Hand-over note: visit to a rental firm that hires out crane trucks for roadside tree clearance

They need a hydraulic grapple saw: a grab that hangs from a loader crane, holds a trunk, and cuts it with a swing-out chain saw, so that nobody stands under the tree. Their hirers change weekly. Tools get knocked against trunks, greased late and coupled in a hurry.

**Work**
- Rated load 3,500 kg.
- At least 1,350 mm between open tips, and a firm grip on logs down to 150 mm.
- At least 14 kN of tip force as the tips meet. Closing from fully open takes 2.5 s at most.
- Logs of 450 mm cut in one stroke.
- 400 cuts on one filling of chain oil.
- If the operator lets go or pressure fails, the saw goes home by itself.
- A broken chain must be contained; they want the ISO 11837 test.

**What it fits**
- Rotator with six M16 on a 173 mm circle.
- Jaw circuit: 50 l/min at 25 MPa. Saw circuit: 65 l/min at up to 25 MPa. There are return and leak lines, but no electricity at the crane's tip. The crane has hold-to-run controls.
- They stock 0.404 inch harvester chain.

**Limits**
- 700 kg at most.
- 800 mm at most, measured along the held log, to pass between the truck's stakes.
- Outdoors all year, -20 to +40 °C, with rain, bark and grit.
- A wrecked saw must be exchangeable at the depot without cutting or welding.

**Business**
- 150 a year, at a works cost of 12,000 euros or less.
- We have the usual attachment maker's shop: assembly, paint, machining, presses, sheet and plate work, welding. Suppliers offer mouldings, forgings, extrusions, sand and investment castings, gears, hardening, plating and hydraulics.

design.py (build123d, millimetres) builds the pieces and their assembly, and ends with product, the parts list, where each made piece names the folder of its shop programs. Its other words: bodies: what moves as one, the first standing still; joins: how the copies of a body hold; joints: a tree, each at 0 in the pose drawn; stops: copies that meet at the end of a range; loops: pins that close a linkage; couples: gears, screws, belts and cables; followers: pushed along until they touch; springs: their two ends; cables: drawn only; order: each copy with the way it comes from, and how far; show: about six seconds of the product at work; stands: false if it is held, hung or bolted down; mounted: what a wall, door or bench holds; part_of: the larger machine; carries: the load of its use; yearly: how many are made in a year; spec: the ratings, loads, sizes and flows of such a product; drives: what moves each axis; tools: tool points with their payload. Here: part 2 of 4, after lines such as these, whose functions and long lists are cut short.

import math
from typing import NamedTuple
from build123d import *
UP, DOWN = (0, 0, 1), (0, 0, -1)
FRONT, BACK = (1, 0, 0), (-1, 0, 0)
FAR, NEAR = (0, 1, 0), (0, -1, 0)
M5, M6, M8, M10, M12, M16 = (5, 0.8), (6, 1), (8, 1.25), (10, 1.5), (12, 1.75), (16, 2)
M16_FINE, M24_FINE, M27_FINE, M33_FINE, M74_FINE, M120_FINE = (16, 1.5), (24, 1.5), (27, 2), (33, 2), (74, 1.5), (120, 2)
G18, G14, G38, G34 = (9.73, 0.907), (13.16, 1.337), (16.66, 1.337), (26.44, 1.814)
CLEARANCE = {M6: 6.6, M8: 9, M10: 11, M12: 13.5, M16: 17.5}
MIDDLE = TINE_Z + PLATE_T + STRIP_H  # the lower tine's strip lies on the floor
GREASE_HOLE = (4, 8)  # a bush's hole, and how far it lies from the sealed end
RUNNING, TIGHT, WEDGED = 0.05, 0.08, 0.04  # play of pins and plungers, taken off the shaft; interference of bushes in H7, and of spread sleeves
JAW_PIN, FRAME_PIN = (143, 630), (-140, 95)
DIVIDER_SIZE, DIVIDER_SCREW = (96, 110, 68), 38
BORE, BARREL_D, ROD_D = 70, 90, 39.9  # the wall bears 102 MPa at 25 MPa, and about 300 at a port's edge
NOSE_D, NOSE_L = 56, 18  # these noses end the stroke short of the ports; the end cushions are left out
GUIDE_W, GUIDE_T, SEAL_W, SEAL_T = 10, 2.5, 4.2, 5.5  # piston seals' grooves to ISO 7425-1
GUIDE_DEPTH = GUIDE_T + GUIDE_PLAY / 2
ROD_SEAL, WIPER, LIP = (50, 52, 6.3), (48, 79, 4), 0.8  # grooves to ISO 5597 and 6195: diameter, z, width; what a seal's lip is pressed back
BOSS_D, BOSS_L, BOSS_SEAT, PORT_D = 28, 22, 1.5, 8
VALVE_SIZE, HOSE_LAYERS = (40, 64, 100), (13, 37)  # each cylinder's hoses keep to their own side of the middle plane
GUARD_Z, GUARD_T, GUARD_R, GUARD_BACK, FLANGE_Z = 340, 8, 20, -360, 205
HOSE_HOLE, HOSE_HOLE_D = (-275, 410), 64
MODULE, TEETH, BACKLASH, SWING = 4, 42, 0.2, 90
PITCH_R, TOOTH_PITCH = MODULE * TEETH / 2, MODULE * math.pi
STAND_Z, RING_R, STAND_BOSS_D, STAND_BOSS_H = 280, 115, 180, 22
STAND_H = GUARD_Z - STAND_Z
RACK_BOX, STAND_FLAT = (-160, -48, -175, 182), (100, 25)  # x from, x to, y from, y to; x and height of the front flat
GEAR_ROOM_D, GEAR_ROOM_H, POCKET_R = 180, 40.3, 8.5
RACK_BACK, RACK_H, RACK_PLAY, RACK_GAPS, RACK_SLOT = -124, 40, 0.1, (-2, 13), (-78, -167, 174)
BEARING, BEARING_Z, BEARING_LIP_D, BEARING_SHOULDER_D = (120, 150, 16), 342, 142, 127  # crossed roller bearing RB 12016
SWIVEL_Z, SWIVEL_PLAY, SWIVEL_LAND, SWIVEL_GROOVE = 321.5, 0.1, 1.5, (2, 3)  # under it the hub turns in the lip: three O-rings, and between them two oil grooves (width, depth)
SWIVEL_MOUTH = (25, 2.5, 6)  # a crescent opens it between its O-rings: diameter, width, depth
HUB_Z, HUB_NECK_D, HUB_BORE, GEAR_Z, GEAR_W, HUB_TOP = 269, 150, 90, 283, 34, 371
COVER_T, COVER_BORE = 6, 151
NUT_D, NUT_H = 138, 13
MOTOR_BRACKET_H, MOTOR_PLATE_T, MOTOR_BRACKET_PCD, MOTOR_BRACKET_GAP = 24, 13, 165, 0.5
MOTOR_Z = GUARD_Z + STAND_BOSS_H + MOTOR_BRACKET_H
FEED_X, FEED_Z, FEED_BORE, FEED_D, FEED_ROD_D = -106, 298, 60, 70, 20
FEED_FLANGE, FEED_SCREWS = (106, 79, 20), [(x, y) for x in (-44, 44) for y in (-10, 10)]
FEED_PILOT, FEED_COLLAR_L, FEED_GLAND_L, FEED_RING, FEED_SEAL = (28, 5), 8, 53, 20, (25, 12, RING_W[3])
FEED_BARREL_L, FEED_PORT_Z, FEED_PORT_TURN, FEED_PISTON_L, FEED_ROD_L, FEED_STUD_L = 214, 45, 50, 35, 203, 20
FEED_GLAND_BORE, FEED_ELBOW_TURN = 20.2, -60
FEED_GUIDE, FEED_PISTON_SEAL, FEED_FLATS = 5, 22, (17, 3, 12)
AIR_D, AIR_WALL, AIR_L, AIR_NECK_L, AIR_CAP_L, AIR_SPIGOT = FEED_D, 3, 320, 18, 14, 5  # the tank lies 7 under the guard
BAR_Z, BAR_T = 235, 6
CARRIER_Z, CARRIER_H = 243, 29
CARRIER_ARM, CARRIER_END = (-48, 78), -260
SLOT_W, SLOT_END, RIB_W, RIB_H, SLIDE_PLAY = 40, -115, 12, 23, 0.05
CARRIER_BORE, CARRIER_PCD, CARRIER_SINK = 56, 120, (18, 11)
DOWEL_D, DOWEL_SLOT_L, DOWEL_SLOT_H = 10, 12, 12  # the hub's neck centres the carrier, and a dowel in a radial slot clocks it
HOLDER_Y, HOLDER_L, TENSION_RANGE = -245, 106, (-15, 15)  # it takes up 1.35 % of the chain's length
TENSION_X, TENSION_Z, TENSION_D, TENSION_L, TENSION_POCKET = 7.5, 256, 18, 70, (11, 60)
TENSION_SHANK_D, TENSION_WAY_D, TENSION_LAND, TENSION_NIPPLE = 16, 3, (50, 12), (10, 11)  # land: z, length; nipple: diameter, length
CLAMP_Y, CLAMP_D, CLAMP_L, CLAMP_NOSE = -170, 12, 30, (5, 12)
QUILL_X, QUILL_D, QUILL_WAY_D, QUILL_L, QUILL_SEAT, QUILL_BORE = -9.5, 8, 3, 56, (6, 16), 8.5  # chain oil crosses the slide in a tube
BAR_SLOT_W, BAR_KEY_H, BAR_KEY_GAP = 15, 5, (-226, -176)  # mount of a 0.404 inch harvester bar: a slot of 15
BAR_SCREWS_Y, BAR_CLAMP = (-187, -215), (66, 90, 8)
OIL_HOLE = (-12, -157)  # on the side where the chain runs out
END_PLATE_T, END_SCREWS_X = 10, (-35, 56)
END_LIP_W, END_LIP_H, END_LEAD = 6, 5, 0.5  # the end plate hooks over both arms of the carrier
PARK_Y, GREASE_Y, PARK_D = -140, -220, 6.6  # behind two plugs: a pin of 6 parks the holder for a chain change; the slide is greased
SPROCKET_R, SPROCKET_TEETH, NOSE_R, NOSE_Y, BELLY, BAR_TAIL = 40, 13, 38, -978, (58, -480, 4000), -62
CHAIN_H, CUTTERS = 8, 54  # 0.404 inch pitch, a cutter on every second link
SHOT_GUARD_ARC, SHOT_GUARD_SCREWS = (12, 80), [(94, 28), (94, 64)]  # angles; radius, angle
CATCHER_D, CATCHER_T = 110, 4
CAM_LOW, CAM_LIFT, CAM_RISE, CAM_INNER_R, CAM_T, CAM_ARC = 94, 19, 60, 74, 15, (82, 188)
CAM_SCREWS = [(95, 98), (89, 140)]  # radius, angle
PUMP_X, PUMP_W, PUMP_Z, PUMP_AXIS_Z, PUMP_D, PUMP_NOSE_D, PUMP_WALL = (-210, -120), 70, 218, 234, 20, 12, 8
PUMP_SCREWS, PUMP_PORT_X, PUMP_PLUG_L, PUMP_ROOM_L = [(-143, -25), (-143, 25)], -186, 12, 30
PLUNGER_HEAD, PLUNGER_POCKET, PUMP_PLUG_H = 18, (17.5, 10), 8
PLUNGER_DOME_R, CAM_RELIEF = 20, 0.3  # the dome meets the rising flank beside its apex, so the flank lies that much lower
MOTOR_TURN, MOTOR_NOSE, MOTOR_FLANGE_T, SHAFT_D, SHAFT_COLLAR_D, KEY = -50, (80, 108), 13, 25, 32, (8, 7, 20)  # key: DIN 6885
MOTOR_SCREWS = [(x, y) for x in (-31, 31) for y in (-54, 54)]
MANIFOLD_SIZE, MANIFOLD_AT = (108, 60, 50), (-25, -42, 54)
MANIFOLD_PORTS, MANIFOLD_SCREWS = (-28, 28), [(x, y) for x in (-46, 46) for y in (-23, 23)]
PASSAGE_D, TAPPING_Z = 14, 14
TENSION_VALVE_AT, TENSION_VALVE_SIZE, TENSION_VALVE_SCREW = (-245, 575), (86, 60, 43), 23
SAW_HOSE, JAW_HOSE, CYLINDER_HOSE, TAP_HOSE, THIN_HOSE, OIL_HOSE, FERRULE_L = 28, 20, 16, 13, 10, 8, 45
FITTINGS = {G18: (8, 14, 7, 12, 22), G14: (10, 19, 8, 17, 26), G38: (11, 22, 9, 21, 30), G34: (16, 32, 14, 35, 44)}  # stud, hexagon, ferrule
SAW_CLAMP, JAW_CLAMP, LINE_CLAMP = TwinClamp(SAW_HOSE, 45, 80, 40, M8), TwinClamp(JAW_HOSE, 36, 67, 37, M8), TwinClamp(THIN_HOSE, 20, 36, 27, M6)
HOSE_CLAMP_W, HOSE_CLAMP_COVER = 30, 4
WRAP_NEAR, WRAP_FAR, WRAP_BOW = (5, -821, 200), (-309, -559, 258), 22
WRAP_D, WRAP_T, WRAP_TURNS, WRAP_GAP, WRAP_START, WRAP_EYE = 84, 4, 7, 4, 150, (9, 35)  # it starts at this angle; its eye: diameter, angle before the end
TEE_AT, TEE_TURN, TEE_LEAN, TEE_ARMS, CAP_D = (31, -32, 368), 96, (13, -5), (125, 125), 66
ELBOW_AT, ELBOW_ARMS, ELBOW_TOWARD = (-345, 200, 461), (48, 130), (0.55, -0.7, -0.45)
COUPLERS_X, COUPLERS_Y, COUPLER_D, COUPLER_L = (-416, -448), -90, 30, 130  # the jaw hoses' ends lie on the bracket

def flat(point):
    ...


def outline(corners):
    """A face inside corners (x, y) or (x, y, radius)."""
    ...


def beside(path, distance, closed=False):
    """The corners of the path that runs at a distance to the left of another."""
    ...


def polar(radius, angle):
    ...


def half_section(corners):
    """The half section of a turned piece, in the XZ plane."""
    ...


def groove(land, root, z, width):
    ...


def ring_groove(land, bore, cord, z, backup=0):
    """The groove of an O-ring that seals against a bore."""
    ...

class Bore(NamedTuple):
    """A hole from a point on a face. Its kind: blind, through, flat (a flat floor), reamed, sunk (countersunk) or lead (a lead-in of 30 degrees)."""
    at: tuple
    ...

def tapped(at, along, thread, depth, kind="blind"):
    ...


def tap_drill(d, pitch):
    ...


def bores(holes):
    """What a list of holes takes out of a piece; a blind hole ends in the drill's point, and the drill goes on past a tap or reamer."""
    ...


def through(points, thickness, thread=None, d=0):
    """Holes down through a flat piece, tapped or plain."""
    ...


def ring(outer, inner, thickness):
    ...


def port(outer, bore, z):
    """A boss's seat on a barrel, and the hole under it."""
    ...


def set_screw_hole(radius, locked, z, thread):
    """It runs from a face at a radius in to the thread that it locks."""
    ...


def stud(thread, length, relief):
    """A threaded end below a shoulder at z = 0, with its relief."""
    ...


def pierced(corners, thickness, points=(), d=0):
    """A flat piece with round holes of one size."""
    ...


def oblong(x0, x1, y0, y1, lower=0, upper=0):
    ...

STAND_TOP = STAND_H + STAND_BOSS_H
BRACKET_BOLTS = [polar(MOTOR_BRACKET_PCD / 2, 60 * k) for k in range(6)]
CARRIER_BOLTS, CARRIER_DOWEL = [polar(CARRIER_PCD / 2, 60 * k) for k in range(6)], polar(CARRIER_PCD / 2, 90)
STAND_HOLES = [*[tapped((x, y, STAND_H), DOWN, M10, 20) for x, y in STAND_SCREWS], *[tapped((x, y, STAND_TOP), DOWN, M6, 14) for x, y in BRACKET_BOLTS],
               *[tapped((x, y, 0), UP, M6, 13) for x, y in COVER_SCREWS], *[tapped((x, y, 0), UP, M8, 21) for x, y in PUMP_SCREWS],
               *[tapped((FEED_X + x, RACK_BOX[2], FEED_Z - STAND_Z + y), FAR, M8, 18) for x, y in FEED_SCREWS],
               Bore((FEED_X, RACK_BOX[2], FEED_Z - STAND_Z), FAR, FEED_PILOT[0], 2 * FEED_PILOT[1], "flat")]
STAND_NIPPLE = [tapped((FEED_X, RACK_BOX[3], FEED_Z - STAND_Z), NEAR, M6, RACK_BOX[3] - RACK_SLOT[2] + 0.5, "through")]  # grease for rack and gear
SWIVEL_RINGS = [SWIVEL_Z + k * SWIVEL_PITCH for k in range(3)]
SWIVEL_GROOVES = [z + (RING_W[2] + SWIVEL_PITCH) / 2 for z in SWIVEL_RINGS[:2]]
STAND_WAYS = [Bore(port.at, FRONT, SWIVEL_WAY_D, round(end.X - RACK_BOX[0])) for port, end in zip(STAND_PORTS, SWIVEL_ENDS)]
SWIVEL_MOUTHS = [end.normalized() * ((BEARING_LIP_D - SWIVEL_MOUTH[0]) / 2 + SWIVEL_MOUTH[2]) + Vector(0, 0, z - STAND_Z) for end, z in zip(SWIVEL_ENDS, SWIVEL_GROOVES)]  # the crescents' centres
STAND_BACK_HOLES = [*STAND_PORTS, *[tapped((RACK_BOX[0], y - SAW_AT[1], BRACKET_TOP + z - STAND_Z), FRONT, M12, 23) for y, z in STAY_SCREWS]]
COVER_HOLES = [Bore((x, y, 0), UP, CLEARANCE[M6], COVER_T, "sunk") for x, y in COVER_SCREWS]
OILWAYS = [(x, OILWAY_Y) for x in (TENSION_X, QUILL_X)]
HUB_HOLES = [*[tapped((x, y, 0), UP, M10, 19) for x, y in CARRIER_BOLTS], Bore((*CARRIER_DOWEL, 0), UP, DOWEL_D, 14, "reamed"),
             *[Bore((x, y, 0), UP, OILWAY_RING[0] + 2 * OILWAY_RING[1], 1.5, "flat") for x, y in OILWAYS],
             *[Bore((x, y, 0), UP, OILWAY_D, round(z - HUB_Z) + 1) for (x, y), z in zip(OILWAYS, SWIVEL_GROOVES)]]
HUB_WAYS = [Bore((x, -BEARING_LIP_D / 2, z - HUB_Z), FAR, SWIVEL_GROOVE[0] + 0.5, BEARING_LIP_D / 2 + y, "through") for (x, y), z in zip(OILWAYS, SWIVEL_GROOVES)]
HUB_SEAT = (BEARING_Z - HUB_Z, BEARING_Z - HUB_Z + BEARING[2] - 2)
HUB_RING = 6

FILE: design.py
NUT_KEYS = [Bore((side * (NUT_D + M120_FINE[0]) / 4, 0, NUT_H), DOWN, 4, 6) for side in (-1, 1)]
NUT_LOCK = set_screw_hole(NUT_D / 2, M120_FINE, NUT_H - 5, M5)
MOTOR_BRACKET_HOLES = [*through(BRACKET_BOLTS, MOTOR_BRACKET_H, d=CLEARANCE[M6]),
                       *[tapped(tuple(Vector(x, y, MOTOR_BRACKET_H).rotate(Axis.Z, MOTOR_TURN)), DOWN, M10, MOTOR_PLATE_T, "through") for x, y in MOTOR_SCREWS]]
RACK_Y = [gap * TOOTH_PITCH for gap in RACK_GAPS]
RACK_HOLES = [tapped((FEED_X, RACK_Y[0], FEED_Z - STAND_Z - RACK_PLAY), FAR, M16_FINE, FEED_STUD_L + 3)]


def stand_face():
    """The bearing ring and the rack's box, filleted into it."""
    x0, x1, y0, y1 = RACK_BOX
    with BuildSketch() as face:
        Circle(RING_R)
        add(outline(oblong(x0, x1, y0, y1, upper=12)))
        fillet([v for v in face.vertices() if abs(v.X - x1) < 0.01 and abs(v.Y) < RING_R], 20)
    return face.sketch


def gear_room():
    slot_x, slot_y0, slot_y1 = RACK_SLOT
    with BuildSketch() as room:
        Circle(GEAR_ROOM_D / 2)
        add(outline(oblong(RACK_BACK - RACK_PLAY, slot_x, slot_y0, slot_y1, POCKET_R, POCKET_R)))
    return room.sketch


def make_saw_stand():
    flat_x, flat_z = STAND_FLAT
    with BuildPart() as stand:
        extrude(stand_face(), amount=STAND_H)
        Cylinder(STAND_BOSS_D / 2, STAND_TOP, align=(Align.CENTER, Align.CENTER, Align.MIN))
        with Locations((flat_x, 0, flat_z)):
            Box(RING_R, 2 * RING_R, STAND_H, align=(Align.MIN, Align.CENTER, Align.MIN), mode=Mode.SUBTRACT)
        extrude(gear_room(), amount=GEAR_ROOM_H, mode=Mode.SUBTRACT)
        add(bores([Bore((0, 0, 0), UP, BEARING_LIP_D, STAND_TOP), Bore((0, 0, BEARING_Z - STAND_Z), UP, BEARING[1], STAND_TOP)]), mode=Mode.SUBTRACT)
        chamfer(stand.faces().sort_by(Axis.Z)[-1].inner_wires()[0].edges(), 1)
        chamfer([edge for edge in stand.edges().filter_by_position(Axis.Z, GEAR_ROOM_H, GEAR_ROOM_H + 0.1).filter_by(GeomType.CIRCLE) if edge.radius == BEARING_LIP_D / 2], 1)
        with Locations(*SWIVEL_MOUTHS):
            Cylinder(SWIVEL_MOUTH[0] / 2, SWIVEL_MOUTH[1], mode=Mode.SUBTRACT)
        add(bores(STAND_HOLES + STAND_NIPPLE + STAND_BACK_HOLES + STAND_WAYS), mode=Mode.SUBTRACT)
    return stand.part


def make_stand_cover():
    """The hub's O-ring runs in its bore, and the rack on its face."""
    with BuildPart() as cover:
        extrude(stand_face(), amount=COVER_T)
        add(bores(through([(0, 0)], COVER_T, d=COVER_BORE)), mode=Mode.SUBTRACT)
        chamfer(cover.faces().sort_by(Axis.Z)[-1].inner_wires()[0].edges(), 0.8)
        add(bores(through(PUMP_SCREWS, COVER_T, d=CLEARANCE[M8]) + COVER_HOLES), mode=Mode.SUBTRACT)
    return cover.part


def gear_face():
    """Involute teeth of 20 degrees, one of them on +x."""
    base, root, tip = PITCH_R * math.cos(math.radians(20)), PITCH_R - 1.25 * MODULE, PITCH_R + MODULE

    def half_tooth(radius):
        involute = lambda r: math.tan(math.acos(base / r)) - math.acos(base / r)
        return math.degrees((TOOTH_PITCH - 2 * BACKLASH) / (4 * PITCH_R) + involute(PITCH_R) - involute(radius))

    radii = [root + (tip - root) * k / 5 for k in range(6)]
    with BuildSketch() as face:
        with BuildLine():
            for k in range(TEETH):
                middle, pitch = 360 * k / TEETH, 360 / TEETH
                rising, falling = ([polar(r, middle + side * half_tooth(r)) for r in radii] for side in (-1, 1))
                Spline(rising)
                ThreePointArc(rising[-1], polar(tip, middle), falling[-1])
                Spline(falling)
                ThreePointArc(falling[0], polar(root, middle + pitch / 2), polar(root, middle + pitch - half_tooth(root)))
        make_face()
    return face.sketch


def swing_hub_blank():
    gear, (seat, seat_end), top, d = GEAR_Z - HUB_Z, HUB_SEAT, HUB_TOP - HUB_Z, BEARING[0]
    tip, land, (width, depth) = 2 * (PITCH_R + MODULE), BEARING_LIP_D - SWIVEL_PLAY, SWIVEL_GROOVE
    grooves = [*[ring_groove(land, BEARING_LIP_D, 2, z - HUB_Z) for z in SWIVEL_RINGS], *[groove(land, BEARING_LIP_D - 2 * depth, z - HUB_Z - width / 2, width) for z in SWIVEL_GROOVES]]
    swivel = [(land, gear + GEAR_W), *sum(sorted(grooves, key=lambda corners: corners[0][1]), []), (land, seat - 1, 0.5), (BEARING_SHOULDER_D, seat - 1), (BEARING_SHOULDER_D, seat)]
    with BuildPart() as blank:
        revolve(half_section([(HUB_BORE, 0, 1), (HUB_NECK_D - RUNNING, 0, 1), *ring_groove(HUB_NECK_D - RUNNING, COVER_BORE, 3, HUB_RING), (HUB_NECK_D - RUNNING, gear),
                              (tip, gear), (tip, gear + GEAR_W), *swivel, (d + 0.02, seat), (d + 0.02, seat_end),
                              (d - 3, seat_end), (d - 3, seat_end + 4), (d, seat_end + 4), (d, top, 1.5), (HUB_BORE, top, 1)]), Axis.Z)
    return blank.part


def make_swing_hub():
    """It carries the bar round the standing motor, and leads tension oil and chain oil to it, so that no hose swings; the rack turns it."""
    with BuildPart() as hub:
        add(swing_hub_blank())
        with BuildSketch(Plane.XY.offset(GEAR_Z - HUB_Z)):
            Circle(PITCH_R + 2 * MODULE)
            add(gear_face(), mode=Mode.SUBTRACT)
        extrude(amount=GEAR_W, mode=Mode.SUBTRACT)
        add(bores(HUB_HOLES + HUB_WAYS), mode=Mode.SUBTRACT)
    return hub.part


def make_bearing_nut():
    """Its chamfer keeps it off the bearing's seal."""
    with BuildPart() as nut:
        revolve(half_section([(M120_FINE[0], 0), (NUT_D, 0, 4), (NUT_D, NUT_H, 0.5), (M120_FINE[0], NUT_H)]), Axis.Z)
        add(bores(NUT_KEYS + NUT_LOCK), mode=Mode.SUBTRACT)
    return nut.part


def make_motor_bracket():
    """Its rim stays clear of the stand, so that all of its screws' force clamps the bearing's split outer ring."""
    spigot, roof, d = BEARING_Z + BEARING[2] - GUARD_Z - STAND_BOSS_H, MOTOR_BRACKET_H - MOTOR_PLATE_T, BEARING[1] - RUNNING
    with BuildPart() as bracket:
        revolve(half_section([(BEARING_LIP_D, spigot), (d, spigot, 0.8), (d, MOTOR_BRACKET_GAP), (STAND_BOSS_D, MOTOR_BRACKET_GAP, 0.5), (STAND_BOSS_D, MOTOR_BRACKET_H, 1),
                              (MOTOR_NOSE[0], MOTOR_BRACKET_H, 1), (MOTOR_NOSE[0], roof, 0.5), (BEARING_LIP_D, roof)]), Axis.Z)
        add(bores(MOTOR_BRACKET_HOLES), mode=Mode.SUBTRACT)
    return bracket.part


def make_feed_rack():
    slope, half = math.tan(math.radians(20)), TOOTH_PITCH / 4
    gap = [(depth, side * (half + depth * slope)) for side, depths in ((-1, (MODULE, -1.25 * MODULE)), (1, (-1.25 * MODULE, MODULE))) for depth in depths]
    with BuildPart() as rack:
        with BuildSketch():
            add(outline(oblong(RACK_BACK, MODULE - PITCH_R, *RACK_Y)))
            with Locations(*[(-PITCH_R, k * TOOTH_PITCH) for k in range(RACK_GAPS[0], RACK_GAPS[1] + 1)]):
                add(outline(gap), mode=Mode.SUBTRACT)
        extrude(amount=RACK_H)
        add(bores(RACK_HOLES), mode=Mode.SUBTRACT)
    return rack.part


# ---------------------------------------------------------------- feed cylinder and air tank

FEED_FLANGE_HOLES = through(FEED_SCREWS, FEED_FLANGE[2], d=CLEARANCE[M8])
FEED_BARREL_HOLES = port(FEED_D, FEED_BORE, FEED_PORT_Z - FEED_COLLAR_L)
FEED_PISTON_HOLES = [tapped((0, 0, 0), UP, M16_FINE, FEED_STUD_L + 3)]
FEED_PISTON_KEYS = [Bore((side * 18, 0, FEED_PISTON_L), DOWN, 6, 8) for side in (-1, 1)]
FEED_PISTON_LOCK = set_screw_hole(FEED_BORE / 2 - GUIDE_DEPTH, M16_FINE, FEED_GUIDE + GUIDE_W / 2, M6)
AIR_CAP_HOLES = [tapped((0, 0, AIR_CAP_L), DOWN, G14, AIR_CAP_L + AIR_SPIGOT, "through")]


def make_feed_flange():
    with BuildPart() as flange:
        with BuildSketch():
            RectangleRounded(*FEED_FLANGE[:2], 12)
            Circle((FEED_D + 0.2) / 2, mode=Mode.SUBTRACT)
        extrude(amount=FEED_FLANGE[2])
        add(bores(FEED_FLANGE_HOLES), mode=Mode.SUBTRACT)
    return flange.part


def make_feed_gland():
    """Its collar is caught between the barrel's end and the stand. Rack and piston guide the rod, which runs clear of it."""
    land, (pilot_d, pilot_l), nose = FEED_BORE - 0.1, FEED_PILOT, FEED_GLAND_L - NOSE_L
    inside = [(FEED_GLAND_BORE, -pilot_l, 1), *groove(FEED_GLAND_BORE, *FEED_SEAL), (FEED_GLAND_BORE, FEED_GLAND_L, 0.5)]
    with BuildPart() as gland:
        revolve(half_section([(pilot_d - RUNNING, -pilot_l, 0.5), (pilot_d - RUNNING, 0), (FEED_D - 0.5, 0, 0.5), (FEED_D - 0.5, FEED_COLLAR_L), (land, FEED_COLLAR_L),
                              *ring_groove(land, FEED_BORE, 3, FEED_RING), (land, nose, 1), (40, nose), (40, FEED_GLAND_L, 1), *inside[::-1]]), Axis.Z)
    return gland.part


def make_feed_barrel():
    with BuildPart() as barrel:
        revolve(half_section([(FEED_BORE, 4), (FEED_BORE + 2, 0), (FEED_D, 0, 0.5), (FEED_D, FEED_BARREL_L, 3), (FEED_BORE, FEED_BARREL_L)]), Axis.Z)
        add(bores(FEED_BARREL_HOLES), mode=Mode.SUBTRACT)
    return barrel.part


def make_feed_rod():
    d, (across, flat_z, flat_l) = FEED_ROD_D - RUNNING, FEED_FLATS
    end = [*stud(M16_FINE, FEED_STUD_L, 3), (d, 0, 0.8)]
    with BuildPart() as rod:
        revolve(half_section(end + [(d, FEED_ROD_L - z, *edge) for d, z, *edge in end[::-1]]), Axis.Z)
        with Locations(*[(side * (across + d) / 2, 0, flat_z + flat_l / 2) for side in (-1, 1)]):
            Box(d, d, flat_l, mode=Mode.SUBTRACT)
    return rod.part


def make_feed_piston():
    land = FEED_BORE - 0.5
    with BuildPart() as piston:
        revolve(half_section([(0, 0), (land, 0, 1), *groove(land, FEED_BORE - 2 * GUIDE_DEPTH, FEED_GUIDE, GUIDE_W), *groove(land, FEED_BORE - 2 * SEAL_T, FEED_PISTON_SEAL, SEAL_W),
                              (land, FEED_PISTON_L, 1), (0, FEED_PISTON_L)]), Axis.Z)
        add(bores(FEED_PISTON_HOLES + FEED_PISTON_KEYS + FEED_PISTON_LOCK), mode=Mode.SUBTRACT)
    return piston.part


def make_air_tank_neck():
    """It joins barrel and tank, and stops the piston."""
    spigot = AIR_D - 2 * AIR_WALL - 0.2
    with BuildPart() as neck:
        revolve(half_section([(30, 0, 0.5), (AIR_D, 0, 3), (AIR_D, AIR_NECK_L, 2), (spigot, AIR_NECK_L),
                              (spigot, AIR_NECK_L + AIR_SPIGOT, 0.5), (30, AIR_NECK_L + AIR_SPIGOT, 0.5)]), Axis.Z)
    return neck.part


def make_air_tank_tube():
    return ring(AIR_D, AIR_D - 2 * AIR_WALL, AIR_L)


def make_air_tank_cap():
    spigot = AIR_D - 2 * AIR_WALL - 0.2
    with BuildPart() as cap:
        revolve(half_section([(0, -AIR_SPIGOT), (spigot, -AIR_SPIGOT, 0.5), (spigot, 0), (AIR_D, 0, 2), (AIR_D, AIR_CAP_L, 3), (0, AIR_CAP_L)]), Axis.Z)
        add(bores(AIR_CAP_HOLES), mode=Mode.SUBTRACT)
    return cap.part


# ---------------------------------------------------------------- carrier, tensioner and oiler

HOLDER_Z, HOLDER_BACK = BAR_Z + BAR_T / 2, HOLDER_Y + HOLDER_L
HOLDER_W, HOLDER_H, HOLDER_RIB = SLOT_W + 2 * RIB_W - 0.8, CARRIER_Z + CARRIER_H - HOLDER_Z, CARRIER_Z - HOLDER_Z
HOLDER_FLANK, HOLDER_AXIS, CARRIER_AXIS = SLOT_W / 2 - SLIDE_PLAY, TENSION_Z - HOLDER_Z, TENSION_Z - CARRIER_Z
BAR_KEY_W = BAR_SLOT_W - 2 * RUNNING
TENSION_FLOOR, SLOT_CORNER = HOLDER_BACK + TENSION_L - TENSION_RANGE[0], SLOT_END - POCKET_R
CAM_BOLTS, SHOT_GUARD_BOLTS = ([polar(*screw) for screw in places] for places in (CAM_SCREWS, SHOT_GUARD_SCREWS))
CAM_HOLES, SHOT_GUARD_HOLES = (through(bolts, CAM_T, d=CLEARANCE[M8]) for bolts in (CAM_BOLTS, SHOT_GUARD_BOLTS))
TENSION_BORE_HOLES, QUILL_BORE_HOLES = ([Bore(at, FAR, d + 2, POCKET_R + 1), Bore(at, FAR, d, TENSION_FLOOR - SLOT_CORNER, "reamed")]  # a wider mouth leads each O-ring in
                                        for x, d in ((TENSION_X, TENSION_D), (QUILL_X, QUILL_BORE)) for at in [(x, SLOT_CORNER, CARRIER_AXIS)])
CARRIER_HOLES = [*[Bore((x, y, 0), UP, CLEARANCE[M10], CARRIER_H, "through") for x, y in CARRIER_BOLTS], *[Bore((x, y, 0), UP, *CARRIER_SINK, "flat") for x, y in CARRIER_BOLTS],
                 *[tapped((x, y, 0), UP, M8, 18) for x, y in CAM_BOLTS + SHOT_GUARD_BOLTS],
                 *[Bore((x, y, HUB_Z - CARRIER_Z), DOWN, 5, HUB_Z - TENSION_Z, "through") for x, y in OILWAYS], *TENSION_BORE_HOLES, *QUILL_BORE_HOLES,
                 *[tapped((x, CARRIER_END, CARRIER_AXIS), FAR, M8, 15) for x in END_SCREWS_X],
                 *[hole for y in (PARK_Y, GREASE_Y) for hole in (tapped((CARRIER_ARM[1], y, CARRIER_AXIS), BACK, G14, 12),
                                                                 Bore((CARRIER_ARM[1], y, CARRIER_AXIS), BACK, PARK_D, CARRIER_ARM[1] - SLOT_W / 2, "through"))]]
HOLDER_HOLES = [*through([(0, y) for y in BAR_SCREWS_Y], HOLDER_H, M12), Bore((*OIL_HOLE, 0), UP, 4, HOLDER_AXIS + 2),
                *[hole for x, (d, length), end in ((TENSION_X, TENSION_NIPPLE, CLAMP_Y), (QUILL_X, QUILL_SEAT, OIL_HOLE[1])) for at in [(x, HOLDER_BACK, HOLDER_AXIS)]
                  for hole in (Bore(at, NEAR, d, length + 2, "reamed"), Bore(at, NEAR, d, 0.8, "lead"), Bore(at, NEAR, 4, HOLDER_BACK - end + 1))],  # a socket, and its way on
                Bore((HOLDER_FLANK, PARK_Y + TENSION_RANGE[0], HOLDER_AXIS), BACK, PARK_D, 5, "flat"),
                Bore((-HOLDER_FLANK, CLAMP_Y, HOLDER_AXIS), FRONT, CLAMP_D, CLAMP_L + 0.5, "reamed"), Bore((-HOLDER_FLANK, CLAMP_Y, HOLDER_AXIS), FRONT, CLAMP_D, 1, "lead")]
TENSION_RING, NIPPLE_RING, CLAMP_RING, QUILL_RING, PLUNGER_RING = 54.5, -8, 17, 50, 12.5
PLUNGER_NOSE = -CAM_LOW - (PUMP_X[1] - PUMP_WALL - 0.5)
PUMP_H, PUMP_AXIS = STAND_Z - COVER_T - PUMP_Z, PUMP_AXIS_Z - PUMP_Z
PUMP_HOLES = [*through(PUMP_SCREWS, PUMP_H, d=CLEARANCE[M8]), Bore((PUMP_X[0], 0, PUMP_AXIS), FRONT, PUMP_NOSE_D, PUMP_X[1] - PUMP_X[0], "through"),
              Bore((PUMP_X[0], 0, PUMP_AXIS), FRONT, PUMP_D, PUMP_X[1] - PUMP_X[0] - PUMP_WALL, "reamed"), tapped((PUMP_X[0], 0, PUMP_AXIS), FRONT, M24_FINE, PUMP_PLUG_L + 2),
              Bore((PUMP_X[0], 0, PUMP_AXIS), FRONT, tap_drill(*M24_FINE), PUMP_ROOM_L),
              tapped((PUMP_PORT_X, -PUMP_W / 2, PUMP_AXIS), FAR, G18, 10), Bore((PUMP_PORT_X, -PUMP_W / 2, PUMP_AXIS), FAR, 5, PUMP_W / 2 - 5, "through")]
END_RECESS = (CARRIER_ARM[0] - RUNNING / 2, CARRIER_ARM[1] + RUNNING / 2)
END_PLATE_HOLES = through([(x, CARRIER_AXIS) for x in END_SCREWS_X], END_LIP_H + END_PLATE_T, d=CLEARANCE[M8])
MANIFOLD_RING = (18, 2)
MANIFOLD_HOLES = [*through(MANIFOLD_SCREWS, MANIFOLD_SIZE[2], d=CLEARANCE[M8]),
                  *[tapped((x, 0, MANIFOLD_SIZE[2]), DOWN, G34, 17) for x in MANIFOLD_PORTS],
                  *[Bore((x, 0, 0), UP, MANIFOLD_RING[0] + 2 * MANIFOLD_RING[1], 1.5, "flat") for x in MANIFOLD_PORTS],
                  *through([(x, 0) for x in MANIFOLD_PORTS], MANIFOLD_SIZE[2], d=PASSAGE_D),  # pressure, return
                  tapped((-MANIFOLD_SIZE[0] / 2, 0, TAPPING_Z), FRONT, G14, 12), Bore((-MANIFOLD_SIZE[0] / 2, 0, TAPPING_Z), FRONT, 6, 22, "through")]


def carrier_face():
    with BuildSketch() as face:
        Circle(RING_R)
        add(outline(oblong(*CARRIER_ARM, CARRIER_END, 0)))
        fillet([v for v in face.vertices() if -RING_R < v.Y < -CARRIER_BORE], 20)
        Circle(CARRIER_BORE / 2, mode=Mode.SUBTRACT)
        add(outline(oblong(-SLOT_W / 2, SLOT_W / 2, CARRIER_END, SLOT_END, upper=POCKET_R)), mode=Mode.SUBTRACT)
    return face.sketch


def dowel_slot():
    """The slot's floor."""
    with BuildSketch(Plane.XY.offset(HUB_Z - CARRIER_Z - DOWEL_SLOT_H)) as slot:
        with Locations(CARRIER_DOWEL):
            SlotOverall(DOWEL_SLOT_L, DOWEL_D + RUNNING, rotation=90)
    return slot.sketch


def make_bar_carrier():
    """The disc under the hub, with the forked arm on whose ribs the holder slides."""
    with BuildPart() as carrier:
        extrude(carrier_face(), amount=CARRIER_H)
        with BuildSketch(Plane.XY.offset(RIB_H)):
            add(outline(oblong(-SLOT_W / 2 - RIB_W, SLOT_W / 2 + RIB_W, CARRIER_END, SLOT_END, upper=POCKET_R)))
        extrude(amount=CARRIER_H, mode=Mode.SUBTRACT)
        extrude(dowel_slot(), amount=CARRIER_H, mode=Mode.SUBTRACT)
        add(bores([Bore((0, 0, HUB_Z - CARRIER_Z), UP, HUB_NECK_D, CARRIER_H), *CARRIER_HOLES]), mode=Mode.SUBTRACT)
    return carrier.part


def make_bar_holder():
    """Two keys stand in the bar's slot: they carry the feed's moment, and the outer one pushes the bar out."""
    with BuildPart() as holder:
        with BuildSketch(Plane.XZ.offset(-HOLDER_BACK)):
            Rectangle(HOLDER_W, HOLDER_H, align=(Align.CENTER, Align.MIN))
            with Locations(*[(side * (HOLDER_FLANK + RIB_W / 2), HOLDER_RIB + RIB_H / 2) for side in (-1, 1)]):
                Rectangle(RIB_W, RIB_H + 2 * SLIDE_PLAY, mode=Mode.SUBTRACT)
        extrude(amount=HOLDER_L)
        with BuildSketch():
            for start, end in zip((HOLDER_Y, BAR_KEY_GAP[1]), (BAR_KEY_GAP[0], HOLDER_BACK)):
                add(outline(oblong(-BAR_KEY_W / 2, BAR_KEY_W / 2, start, end)))
        extrude(amount=BAR_KEY_H, dir=DOWN)
        add(bores(HOLDER_HOLES), mode=Mode.SUBTRACT)
    return holder.part


def make_bar_clamp():
    width, length, thickness = BAR_CLAMP
    middle = sum(BAR_SCREWS_Y) / 2
    return pierced(oblong(-width / 2, width / 2, middle - length / 2, middle + length / 2, 8, 8), thickness, [(0, y) for y in BAR_SCREWS_Y], CLEARANCE[M12])


def make_end_plate():
    """Its lips tie the carrier's thin arm to the thick one, so that the cut doesn't spread the slide."""
    with BuildPart() as plate:
        extrude(outline(oblong(CARRIER_ARM[0] - END_LIP_W, CARRIER_ARM[1] + END_LIP_W, 0, CARRIER_H, 3, 3)), amount=END_LIP_H + END_PLATE_T, dir=UP)
        extrude(outline(oblong(*END_RECESS, 0, CARRIER_H)), amount=END_LIP_H, dir=UP, mode=Mode.SUBTRACT)
        chamfer(plate.edges().group_by(Axis.Z)[0].filter_by(Axis.Y).sort_by(Axis.X)[1:3], END_LEAD)
        add(bores(END_PLATE_HOLES), mode=Mode.SUBTRACT)
    return plate.part


def make_tension_piston():
    """It floats between its short land and its nipple, so only the slide takes the bar's moment. Oil passes through it to the clamp piston."""
    d, (pocket_d, pocket_l), (land_z, land_l), (socket_d, nipple_l) = TENSION_D - RUNNING, TENSION_POCKET, TENSION_LAND, TENSION_NIPPLE
    nipple_d, floor = socket_d - 2 * RUNNING, TENSION_L - pocket_l
    with BuildPart() as piston:
        revolve(half_section([(TENSION_WAY_D, -nipple_l), (nipple_d, -nipple_l, 0.5), *ring_groove(nipple_d, socket_d, 2, NIPPLE_RING), (nipple_d, 0), (TENSION_SHANK_D, 0, 0.5),
                              (TENSION_SHANK_D, land_z), (d, land_z, 0.5), *ring_groove(d, TENSION_D, 2, TENSION_RING), (d, land_z + land_l, 0.5), (TENSION_SHANK_D, land_z + land_l),
                              (TENSION_SHANK_D, TENSION_L, 0.5), (pocket_d, TENSION_L), (pocket_d, floor), (TENSION_WAY_D, floor)]), Axis.Z)
    return piston.part


def make_clamp_piston():
    """It presses the holder's rear against the rib on which the cut loads it; its nose keeps the oil's way open."""
    d, (nose_d, nose_l) = CLAMP_D - RUNNING, CLAMP_NOSE
    with BuildPart() as piston:
        revolve(half_section([(0, 0), (nose_d, 0, 0.5), (nose_d, nose_l), (d, nose_l, 0.5), *ring_groove(d, CLAMP_D, 2, CLAMP_RING), (d, CLAMP_L, 0.5), (0, CLAMP_L)]), Axis.Z)
    return piston.part


def make_oil_quill():
    """It is pressed into the holder up to its shoulder, and slides in the carrier on its O-ring."""
    seat_d, seat_l = QUILL_SEAT
    with BuildPart() as quill:
        revolve(half_section([(QUILL_WAY_D, -seat_l), (seat_d + 0.03, -seat_l, 0.5), (seat_d + 0.03, 0), (QUILL_D, 0), *ring_groove(QUILL_D, QUILL_BORE, 1.5, QUILL_RING),
                              (QUILL_D, QUILL_L, 0.5), (QUILL_WAY_D, QUILL_L)]), Axis.Z)
    return quill.part


def sector(start, end):
    """The part of the ring under the carrier's rim that lies between two angles."""
    with BuildSketch() as face:
        Circle(CAM_LOW + CAM_LIFT)
        Circle(CAM_INNER_R, mode=Mode.SUBTRACT)
        add(outline([(0, 0), *[polar(2 * RING_R, angle) for angle in (start, (start + end) / 2, end)]]), mode=Mode.INTERSECT)
    return face.sketch


def make_pump_cam():
    """It lifts evenly from the parked bar on, and has delivered all its oil when the bar is through the log; then it dwells."""
    flank = Edge.make_three_point_arc(*[polar(CAM_LOW - CAM_RELIEF + CAM_LIFT * part, 180 - CAM_RISE * part) for part in (0, 0.5, 1)])
    with BuildPart() as cam:
        with BuildSketch() as face:
            add(sector(*CAM_ARC))
            with Locations(flank.arc_center):
                Circle(flank.radius, mode=Mode.INTERSECT)
            fillet(face.vertices(), 3)
        extrude(amount=CAM_T)
        add(bores(CAM_HOLES), mode=Mode.SUBTRACT)
    return cam.part


def make_shot_guard():
    """It swings with the bar, across the line on which the cutting run of a broken chain would fly out."""
    with BuildPart() as guard:
        with BuildSketch() as face:
            add(sector(*SHOT_GUARD_ARC))
            fillet(face.vertices(), 3)
        extrude(amount=CAM_T)
        add(bores(SHOT_GUARD_HOLES), mode=Mode.SUBTRACT)
    return guard.part


def make_chain_catcher():
    """Keyed beside the sprocket, it keeps a thrown or broken chain from leaving sideways."""
    with BuildPart() as catcher:
        with BuildSketch():
            Circle(CATCHER_D / 2)
            Circle((SHAFT_D + 0.2) / 2, mode=Mode.SUBTRACT)
            with Locations((SHAFT_D / 2, 0)):
                Rectangle(7, KEY[0] + 0.2, mode=Mode.SUBTRACT)
        extrude(amount=CATCHER_T)
    return catcher.part


def make_pump_body():
    with BuildPart() as body:
        extrude(outline(oblong(*PUMP_X, -PUMP_W / 2, PUMP_W / 2)), amount=PUMP_H, dir=UP)
        add(bores(PUMP_HOLES), mode=Mode.SUBTRACT)
    return body.part


def make_pump_plunger():
    """Its nose is domed, so that no edge rides on the cam."""
    d, nose, tip, (pocket_d, pocket_l) = PUMP_D - RUNNING, PUMP_NOSE_D - 0.2, PLUNGER_HEAD + PLUNGER_NOSE, PLUNGER_POCKET
    rim = tip - PLUNGER_DOME_R + math.sqrt(PLUNGER_DOME_R ** 2 - (nose / 2) ** 2)
    with BuildPart() as plunger:
        revolve(half_section([(0, pocket_l), (pocket_d, pocket_l), (pocket_d, 0), (d, 0, 0.5), *ring_groove(d, PUMP_D, 2, PLUNGER_RING), (d, PLUNGER_HEAD, 0.5),
                              (nose, PLUNGER_HEAD), (nose, rim), (0, rim)]), Axis.Z)
        with BuildSketch(Plane.XZ):
            with BuildLine():
                Polyline((0, tip), (0, rim), (nose / 2, rim))
                RadiusArc((0, tip), (nose / 2, rim), PLUNGER_DOME_R)
            make_face()
        revolve(axis=Axis.Z)
    return plunger.part

# 42 to 113 N, so that a hand pushes the bar back to its park hole; 76 to 137 N, against 30 to 60 of ring and suction
TENSION_SPRING = dict(wire=1.5, outer=10.5, active_coils=30, free_length=108, fitted_length=TENSION_POCKET[1] - TENSION_RANGE[0])
PUMP_SPRING = dict(wire=2, outer=17, active_coils=15, free_length=85, fitted_length=-CAM_LOW - PLUNGER_NOSE - PLUNGER_HEAD + PLUNGER_POCKET[1] - PUMP_X[0] - PUMP_PLUG_L)


def coil(spring):
    return ring(spring["outer"], spring["outer"] - 2 * spring["wire"], spring["fitted_length"])


def make_tension_spring():
    return coil(TENSION_SPRING)


def make_pump_spring():
    return coil(PUMP_SPRING)


def make_motor_manifold():
    """The tapping on its pressure side supplies the reducing valves of feed and tension."""
    with BuildPart() as manifold:
        Box(*MANIFOLD_SIZE, align=(Align.CENTER, Align.CENTER, Align.MIN))
        add(bores(MANIFOLD_HOLES), mode=Mode.SUBTRACT)
    return manifold.part


# ---------------------------------------------------------------- bought parts

ON_FACE = (Align.CENTER, Align.CENTER, Align.MIN)
SOCKET_HEADS, HEX_HEADS = {6: (10, 5), 8: (13, 6), 10: (16, 8), 12: (18, 10)}, {8: (13, 5.3), 12: (18, 7.5), 16: (24, 10)}


def turned(corners):
    with BuildPart() as body:
        revolve(half_section(corners), Axis.Z)
    return body.part


def hexagon(across, z, height):
    with BuildPart() as body:
        with BuildSketch(Plane.XY.offset(z)):
            RegularPolygon(across / 2, 6, major_radius=False)
        extrude(amount=height)
    return body.part


def rod(at, along, d, length):
    return Solid.make_cylinder(d / 2, length, Plane(at, z_dir=along))


def socket_screw(d, length):
    head, key = SOCKET_HEADS[d]
    with BuildPart() as screw:
        add(turned([(0, -length), (d, -length, 0.6), (d, 0), (head, 0), (head, d, d / 10), (0, d)]))
        add(hexagon(key, 0.45 * d, d), mode=Mode.SUBTRACT)
    return screw.part


def hex_screw(d, length):
    across, height = HEX_HEADS[d]
    with BuildPart() as screw:
        add([turned([(0, -length), (d, -length, 0.6), (d, 0), (0, 0)]), hexagon(across, 0, height)])
    return screw.part


def sunk_screw(d, length):
    with BuildPart() as screw:
        add(turned([(0, -length), (d, -length, 0.6), (d, -0.62 * d), (2.24 * d, 0), (0, 0)]))
        add(hexagon(4, -2.5, d), mode=Mode.SUBTRACT)
    return screw.part


def set_screw(d, length):
    with BuildPart() as screw:
        add(turned([(0, -length), (d, -length, 0.6), (d, 0), (0, 0)]))
        add(hexagon(d / 2, -0.6 * d, d), mode=Mode.SUBTRACT)
    return screw.part


def bush(outer, inner, length):
    """A wrapped bush; its lip seal lies in the end at +z, and grease purges past it."""
    d, back = GREASE_HOLE
    with BuildPart() as body:
        add(ring(outer + TIGHT, inner, length))
        add(rod((0, 0, length - back), FRONT, d, outer), mode=Mode.SUBTRACT)
    return body.part


def edge_trim():
    """A rubber channel round a hole in the guard."""
    d, low, high = HOSE_HOLE_D, -2, GUARD_T + 2
    return turned([(d - 5, low, 1), (d + 12, low), (d + 12, 0), (d, 0), (d, GUARD_T), (d + 12, GUARD_T), (d + 12, high), (d - 5, high, 1)])


def o_ring(bore, cord):
    with BuildPart() as body:
        Torus((bore + cord) / 2, cord / 2)
    return body.part


def piston_seal(bore):
    """A slipper on its rubber ring; z counts from the groove's flank."""
    root, back, face = bore - 2 * SEAL_T, bore - 3.6, bore + 2 * LIP
    return turned([(root, 0.8), (back, 0.8), (back, 0.1), (face, 0.1, LIP), (face, SEAL_W - 0.1, LIP), (back, SEAL_W - 0.1), (back, SEAL_W - 0.8), (root, SEAL_W - 0.8)])


def guide_ring(outer):
    return ring(outer, outer - 2 * GUIDE_T, GUIDE_W - 0.3)


def rod_seal():
    """A U-ring, open toward the oil."""
    d, _, width = ROD_SEAL
    return turned([(ROD_D - 2 * LIP, 0.3), (ROD_D + 2 * LIP, 0.3), ((ROD_D + d) / 2, 0.6 * width), (d - 2 * LIP, 0.3), (d, 0.3), (d, width - 0.2), (ROD_D + 0.2, width - 0.2), (ROD_D + 0.2, width / 2)])


def wiper():
    d, _, width = WIPER
    return turned([(ROD_D + 4, 0.1), (d, 0.1), (d, width - 0.1), (ROD_D - 1.5 * LIP, width - 0.1)])


def plug(thread, length):
    """A screw plug with a collar and a hexagon socket, DIN 908."""
    d = thread[0]
    with BuildPart() as body:
        add(turned([(0, -length), (d, -length), (d, 0), (d + 5, 0), (d + 5, 3, 0.5), (0, 3)]))
        add(hexagon(round(d / 2), -3, 6), mode=Mode.SUBTRACT)
    return body.part


def pump_plug():
    """A reducing bush. At work it is the top of the pump's room, so air leaves through it with the oil."""
    with BuildPart() as body:
        add([rod((0, 0, 0), DOWN, M24_FINE[0], PUMP_PLUG_L), hexagon(30, 0, PUMP_PLUG_H)])
        add([rod((0, 0, PUMP_PLUG_H), DOWN, G18[0], 10), rod((0, 0, PUMP_PLUG_H), DOWN, 5, PUMP_PLUG_H + PUMP_PLUG_L)], mode=Mode.SUBTRACT)
    return body.part


def nipple(thread, length, across, height):
    """A grease nipple or an air valve."""
    with BuildPart() as body:
        add([rod((0, 0, -length), UP, thread[0], length), hexagon(across, 0, height / 3), turned([(0, 0), (across * 0.6, 0), (across * 0.9, height * 0.8), (across * 0.5, height), (0, height)])])
        add(rod((0, 0, -length), UP, 2, length + height), mode=Mode.SUBTRACT)
    return body.part


def fitting_mouth(thread, elbow=False):
    """Where the hose leaves a fitting; z points along the hose."""
    _, across, nut, ferrule_d, ferrule_l = FITTINGS[thread]
    return Location((across / 2 + ferrule_l, 0, nut + ferrule_d / 2 + 1), (0, 90, 0)) if elbow else Pos(0, 0, nut + ferrule_l)


def fitting(thread, elbow=False):
    """A crimped hose end with its stud in a port."""
    stud_l, across, nut, ferrule_d, _ = FITTINGS[thread]
    mouth, bore = fitting_mouth(thread, elbow).position, thread[0] * 0.5
    with BuildPart() as body:
        add([rod((0, 0, -stud_l), UP, thread[0], stud_l), hexagon(across, 0, nut)])
        if elbow:
            add([rod((0, 0, 0), UP, ferrule_d + 0.8, mouth.Z + ferrule_d / 2 + 1), rod((0, 0, mouth.Z), FRONT, ferrule_d, mouth.X)])
            add(rod((0, 0, mouth.Z), FRONT, bore, mouth.X), mode=Mode.SUBTRACT)
        else:
            add(rod((0, 0, 0), UP, ferrule_d, mouth.Z))
        add(rod((0, 0, -stud_l), UP, bore + 0.4, stud_l + mouth.Z + (bore if elbow else 0)), mode=Mode.SUBTRACT)
    return body.part


def twin_clamp(clamp):
    """Both halves and their cover plate; the hoses run along y."""
    with BuildPart() as body:
        Box(clamp.length, HOSE_CLAMP_W, clamp.height, align=ON_FACE)
        Box(clamp.length - 2, HOSE_CLAMP_W, clamp.height + HOSE_CLAMP_COVER, align=ON_FACE)
        add([rod((side * clamp.spacing / 2, -HOSE_CLAMP_W / 2, clamp.height / 2), FAR, clamp.hose, HOSE_CLAMP_W) for side in (-1, 1)], mode=Mode.SUBTRACT)
        add(bores(through([(0, 0)], clamp.height + HOSE_CLAMP_COVER, d=CLEARANCE[clamp.thread])), mode=Mode.SUBTRACT)
    return body.part


def valve_block(size, stubs, holes=()):
    """A valve with its hose ends; each is a point, a direction, a diameter and a length."""
    with BuildPart() as block:
        Box(*size, align=ON_FACE)
        add([rod(*stub) for stub in stubs])
        if holes:
            add(bores(holes), mode=Mode.SUBTRACT)
    return block.part


DIVIDER_STUBS = [*[((side * JAW_CLAMP.spacing / 2, -DIVIDER_SIZE[1] / 2, JAW_CLAMP.height / 2), NEAR, 26, 60) for side in (-1, 1)],
                 *[((side * z, side * (DIVIDER_SIZE[1] / 2 - 10), 46), (0, *polar(1, 90 - 55 * side)), 21, 56) for side in (1, -1) for z in HOSE_LAYERS]]  # the fork's, then the box jaw's
HOLDING_STUBS = [*[((VALVE_SIZE[0] / 2, y, -22), DOWN, 21, 34) for y in HOSE_LAYERS], ((VALVE_SIZE[0] / 2, 0, VALVE_SIZE[2] - 22), UP, 21, 34)]
TENSION_STUBS = [*[((x, -TENSION_VALVE_SIZE[1] / 2, z), NEAR, d, 30) for x, z, d in ((30, 22, 17), (-8, 14, 21), (-34, 14, 15), (-17, 34, 15), (-34, 34, 15))],
                 ((TENSION_VALVE_SIZE[0] / 2, 10, 20), FRONT, 15, 30)]  # supply, feed, tension, leak line, drain line; from the motor's case
MOTOR_DRAIN = ((-56, 42, 40), FAR, 15, 30)


def flow_divider():
    return valve_block(DIVIDER_SIZE, DIVIDER_STUBS, through([(side * DIVIDER_SCREW, 0) for side in (-1, 1)], DIVIDER_SIZE[2], d=CLEARANCE[M8]))


def holding_valve():
    """It sits on the barrel's rear port by a hollow screw along x."""
    with BuildPart() as valve:
        with Locations((VALVE_SIZE[0] / 2, VALVE_SIZE[1] / 2 - BOSS_D / 2, -22)):
            Box(*VALVE_SIZE, align=ON_FACE)
        add([rod(*stub) for stub in HOLDING_STUBS] + [rod((0, 0, 0), BACK, G38[0], 11), Rot(0, 90, 0) * hexagon(22, VALVE_SIZE[0], 8)])
        add(rod((-11, 0, 0), FRONT, PORT_D, 25), mode=Mode.SUBTRACT)
    return valve.part


def tension_valve():
    height = TENSION_VALVE_SIZE[2]
    return valve_block(TENSION_VALVE_SIZE, TENSION_STUBS, [*through([(0, side * TENSION_VALVE_SCREW) for side in (-1, 1)], height, d=CLEARANCE[M6]), Bore((0, 0, height), DOWN, G38[0], 14)])


def accumulator():
    with BuildPart() as body:
        add([rod((0, 0, 0), DOWN, G38[0], 11), hexagon(24, 0, 12), rod((0, 0, 80), UP, 20, 10)])
        with Locations((0, 0, 47)):
            Sphere(37)
    return body.part


def motor_case():
    """A plug-in bent-axis motor: the nose holds the shaft's bearings, the barrel leans into the port block."""
    (nose_d, nose_l), (x, y, z) = MOTOR_NOSE, MANIFOLD_AT
    with BuildPart() as case:
        add(rod((0, 0, 0), DOWN, nose_d - RUNNING, nose_l))
        with BuildSketch():
            RectangleRounded(88, 130, 16)
        extrude(amount=MOTOR_FLANGE_T)
        add(rod((0, 0, 2), UP, 78, 24))
        add(rod((-4, 0, 28), (*polar(1, 130)[:1], 0, polar(1, 130)[1]), 70, 50))
        with Locations((x, 0, z)):
            Box(MANIFOLD_SIZE[0], -2 * y, MANIFOLD_SIZE[1])
        add(rod(*MOTOR_DRAIN))
        add(bores([Bore((0, 0, -nose_l), UP, SHAFT_COLLAR_D + 0.1, 60), *through(MOTOR_SCREWS, MOTOR_FLANGE_T, d=CLEARANCE[M10]),
                   *[Bore((x + u, y, z + v), FAR, M8[0], 18) for u, v in MANIFOLD_SCREWS], *[Bore((x + u, y, z), FAR, PASSAGE_D, 20) for u in MANIFOLD_PORTS]]), mode=Mode.SUBTRACT)
    return case.part


SPROCKET_Z, SPROCKET_H = BAR_Z - 6, 20
CATCHER_Z = SPROCKET_Z - CATCHER_T


def motor_shaft():
    """With its key; z counts from the chain catcher's lower face."""
    seat = CATCHER_T + SPROCKET_H
    with BuildPart() as shaft:
        add([rod((0, 0, 1), UP, SHAFT_D, seat), rod((0, 0, seat), UP, SHAFT_COLLAR_D, MOTOR_Z - MOTOR_NOSE[1] + 60 - CATCHER_Z - seat)])
        with Locations((SHAFT_D / 2 - 0.5, 0, 2)):
            Box(KEY[1], KEY[0], KEY[2], align=ON_FACE)
        add(rod((0, 0, 1), UP, M8[0], 20), mode=Mode.SUBTRACT)
    return shaft.part


def star(radius, teeth, depth):
    """A saw chain wheel: the drive links drop between its points."""
    pitch = 360 / teeth
    return outline([polar(r, pitch * (k + part)) for k in range(teeth) for r, part in ((radius, -0.15), (radius, 0.15), (radius - depth, 0.42), (radius - depth, 0.58))])


def drive_sprocket():
    with BuildPart() as sprocket:
        extrude(star(SPROCKET_R, SPROCKET_TEETH, 7), amount=2 * (BAR_Z - SPROCKET_Z), dir=UP)
        Cylinder(22, SPROCKET_H, align=ON_FACE)
        Cylinder(SHAFT_D / 2, SPROCKET_H, align=ON_FACE, mode=Mode.SUBTRACT)
        with Locations((SHAFT_D / 2, 0)):
            Box(6.6, KEY[0], SPROCKET_H, align=ON_FACE, mode=Mode.SUBTRACT)
    return sprocket.part


def sprocket_washer():
    """A tab washer: its lug stands in the keyway, and its tab against a flat of the screw's head."""
    with BuildPart() as washer:
        add(ring(32, 8.4, 3))
        with Locations((SHAFT_D / 2 + 1.5, 0, -1.5)):
            Box(2.5, KEY[0] - 0.5, 2, align=ON_FACE)
        with Locations((0, HEX_HEADS[8][0] / 2 + 0.6, 2)):
            Box(6, 1, 5, align=ON_FACE)
    return washer.part


def chain_line():
    """The line that the chain rides on: round the sprocket, along both bellies of the bar and round its nose."""
    x, y, _ = BELLY
    half = []
    for radius, middle, way in ((SPROCKET_R, 0, 1), (NOSE_R, NOSE_Y, -1)):
        lean = math.atan2(x, abs(y - middle)) - math.asin(radius / math.hypot(x, y - middle))
        half.append((radius * math.tan(math.pi / 4 - lean / 2), middle + way * radius, radius))
    right = [half[1], BELLY, half[0]]
    return right + [(-u, v, r) for u, v, r in right[::-1]]


def guide_bar():
    with BuildPart() as bar:
        with BuildSketch():
            add(outline(beside(chain_line(), 0.1, closed=True)))
            with Locations((0, BAR_TAIL)):
                Rectangle(4 * SPROCKET_R, 4 * SPROCKET_R, align=(Align.CENTER, Align.MIN), mode=Mode.SUBTRACT)
            with Locations((0, HOLDER_Y)):
                Rectangle(BAR_SLOT_W, BAR_TAIL - HOLDER_Y, align=(Align.CENTER, Align.MIN), mode=Mode.SUBTRACT)
            with Locations((0, NOSE_Y + 90)):
                Circle(5, mode=Mode.SUBTRACT)
        extrude(amount=BAR_T / 2, both=True)
        add([rod((*OIL_HOLE, -1.5), UP, 5, BAR_T), rod((*OIL_HOLE, 0), BACK, 2.5, BELLY[0])], mode=Mode.SUBTRACT)
        add(Pos(0, NOSE_Y, -1) * ring(2 * NOSE_R + 4, 30, 2), mode=Mode.SUBTRACT)
        add([rod((x, NOSE_Y + y, -BAR_T / 2 - 0.4), UP, 5, BAR_T + 0.8) for x, y in (polar(10, 60 * k) for k in range(6))])
    return bar.part


def nose_wheel():
    with BuildPart() as wheel:
        extrude(star(NOSE_R, 12, 7), amount=0.9, both=True)
        Cylinder(15.05, 2, mode=Mode.SUBTRACT)
    return wheel.part


def saw_chain():
    """Tie straps with left and right cutters in turn; each cutter has its edge and its depth gauge. On the log's side they run toward the sprocket."""
    outer = outline(beside(chain_line(), -CHAIN_H, closed=True))
    rim = outer.wire()
    cutter = outline([(-9, -2), (9, -2), (9, 4), (6.5, 4.6), (5, 0.5), (1, 0.5), (3, 5.5), (-9, 4)])
    with BuildPart() as tooth:
        extrude(cutter, amount=4.5, dir=UP)
    with BuildPart() as chain:
        extrude(outer, amount=BAR_T / 2, both=True)
        cutters = []
        for k in range(CUTTERS):
            at, way = rim.position_at(k / CUTTERS), rim.tangent_at(k / CUTTERS)
            way = way if way.cross(at - Vector(0, BELLY[1])).Z < 0 else -way
            cutters.append(Plane(at + Vector(0, 0, 4.5 * (k % 2)), way, DOWN).location * tooth.part)
        add(cutters)
        extrude(outline(chain_line()), amount=BAR_T, both=True, mode=Mode.SUBTRACT)
    return chain.part


def filler_cap():
    """A sealed cap with a strainer; its valve lets air in but no oil out, so the tool may lie on its side."""
    return turned([(0, -34), (20, -34), (22, -14), (M33_FINE[0], -14), (M33_FINE[0], 0), (46, 0), (46, 22, 3), (0, 22)])


def quick_coupler(plug_half=False):
    """Half of a flat-face coupler, ISO 16028 size 12: a socket, or a plug with a bare nose. The hose is crimped into its tail at +z."""
    face = [(24, 0, 1), (24, 12), (21, 12), (21, 16), (24, 16), (24, 24), (COUPLER_D, 24, 1)] if plug_half else [(COUPLER_D, 0, 2)]
    with BuildPart() as body:
        add([turned([(0, 0), *face, (COUPLER_D, 45, 1), (20, 45), (20, COUPLER_L - 52), (COUPLER_D, COUPLER_L - 52, 2), (COUPLER_D, COUPLER_L, 2), (0, COUPLER_L)]), hexagon(24, 50, 18)])
        add(rod((0, 0, COUPLER_L), DOWN, JAW_HOSE, FERRULE_L), mode=Mode.SUBTRACT)
    return body.part


def hose_end(length, hose):
    """A swivel nut and a ferrule along z."""
    with BuildPart() as end:
        add([rod((0, 0, 0), UP, hose - 2, length), hexagon(hose + 6, length - 88, 18), turned([(0, length - 58), (hose + 8, length - 58, 2), (hose + 8, length, 2), (0, length)])])
        add(rod((0, 0, length), DOWN, hose, FERRULE_L), mode=Mode.SUBTRACT)
    return end.part


def hose_tee():
    """Two hose ends along -x and +y, and a coupler under a dust cap along +x."""
    with BuildPart() as tee:
        Box(60, 38, 36)
        add([Rot(0, -90, 0) * hose_end(TEE_ARMS[0], SAW_HOSE), Rot(-90, 0, 0) * hose_end(TEE_ARMS[1], JAW_HOSE),
             Rot(0, 90, 0) * turned([(0, 0), (30, 0), (30, 34), (44, 36), (CAP_D - 6, 100), (CAP_D, 102), (CAP_D, 138, 12), (0, 138)])])
    return tee.part


def hose_elbow():
    """A plugged swivel nut along +x, and a hose end along +y."""
    with BuildPart() as elbow:
        Sphere(17)
        add([rod((0, 0, 0), FRONT, 25, ELBOW_ARMS[0]), Rot(0, 90, 0) * hexagon(32, ELBOW_ARMS[0] - 24, 20), Rot(-90, 0, 0) * hose_end(ELBOW_ARMS[1], SAW_HOSE)])
    return elbow.part


LINE_END_D, LINE_END_L, BRANCH_END_L = 17, 62, 92


def line_end():
    """A capped swivel end on a thin line."""
    with BuildPart() as end:
        add([hexagon(LINE_END_D, 0, 20), rod((0, 0, 0), UP, 9, LINE_END_L), hexagon(LINE_END_D, 28, 12), turned([(0, 28), (14, 28), (14, LINE_END_L, 1), (0, LINE_END_L)])])
    return end.part


WRAP_L = math.dist(WRAP_NEAR, WRAP_FAR)


def in_wrap(part, x=0, y=0):
    """A point at a part of the wrap's length, beside its bowed axis."""
    return Vector(x + WRAP_BOW * 4 * part * (1 - part), y, WRAP_L * part)


def spiral_wrap():
    pitch, steps = 1 / (WRAP_TURNS + 1), 12 * WRAP_TURNS
    width = pitch - WRAP_GAP / WRAP_L
    corners = [(WRAP_D / 2, 0), (WRAP_D / 2, width), (WRAP_D / 2 - WRAP_T, width), (WRAP_D / 2 - WRAP_T, 0)]
    rails = [Edge.make_spline([in_wrap(pitch * k / 12 + lead, *polar(radius, WRAP_START + 30 * k)) for k in range(steps + 1)], parameters=list(range(steps + 1))) for radius, lead in corners]
    sides = [Face.make_surface_from_curves(a, b) for a, b in zip(rails, rails[1:] + rails[:1])]
    ends = [Face(Wire.make_polygon([rail.position_at(end) for rail in rails])) for end in (0, 1)]
    eye_d, eye_angle = WRAP_EYE
    with BuildPart() as wrap:
        add(Solid(Shell(sides + ends)).fix())
        add(rod(in_wrap(pitch * (WRAP_TURNS - eye_angle / 360) + width / 2), (*polar(1, WRAP_START - eye_angle), 0), eye_d, WRAP_D), mode=Mode.SUBTRACT)
    return wrap.part


# ---------------------------------------------------------------- places

def point(x, y, z):
    return Vector(x, y, MIDDLE + z)


def level(z, xy=(0, 0), turn=0):
    return Location(point(*xy, z), turn)


def hanging(z, xy=(0, 0)):
    return level(z, xy) * Rot(180, 0, 0)


def facing(origin, x_dir, z_dir):
    return Plane(point(*origin), x_dir, z_dir).location


def lying(tip, angle, z):
    """A hose's end that lies level, with z along its hose."""
    return facing((*tip, z), (*polar(1, angle + 90), 0), (*polar(1, angle), 0))


def plates(z, thickness):
    """An upper and a lower plate whose inner faces lie at z."""
    return [level(z), level(-z - thickness)]


def ends(z, points=((0, 0),)):
    """An upper and a lower piece that point away from the middle plane."""
    return [place(height, xy) for xy in points for place, height in ((level, z), (hanging, -z))]


def seated(place, hole, lift=0, x_dir=None):
    """The place of a screw or fitting in a hole of a placed piece, lifted by what it passes through."""
    return place * Plane(Vector(hole.at) - Vector(hole.along) * lift, x_dir=x_dir, z_dir=-Vector(hole.along)).location


def threaded(holes, thread):
    return [hole for hole in holes if (hole.d, hole.pitch) == thread]


def screws(place, holes, thread, lift=0):
    return [seated(place, hole, lift) for hole in threaded(holes, thread)]


def locking(place, lock, length):
    """The place of a set screw whose point stands on the thread that it locks."""
    return seated(place, lock[0], length + 1 - lock[0].depth)


def on_clamp(place, clamp):
    return place * Pos(0, 0, clamp.height + HOSE_CLAMP_COVER)


def along(places, z):
    return [place * Pos(0, 0, z) for place in places]


def copies(piece, places):
    return [place * piece for place in places]


def cylinder_place(side):
    """Along z from the frame's pin to the jaw's; x points away from the jaw's web."""
    way = (flat(JAW_PIN) - flat(FRAME_PIN)).normalized()
    return facing((FRAME_PIN[0], side * FRAME_PIN[1], 0), (-way.Y, side * way.X, 0), (way.X, side * way.Y, 0))
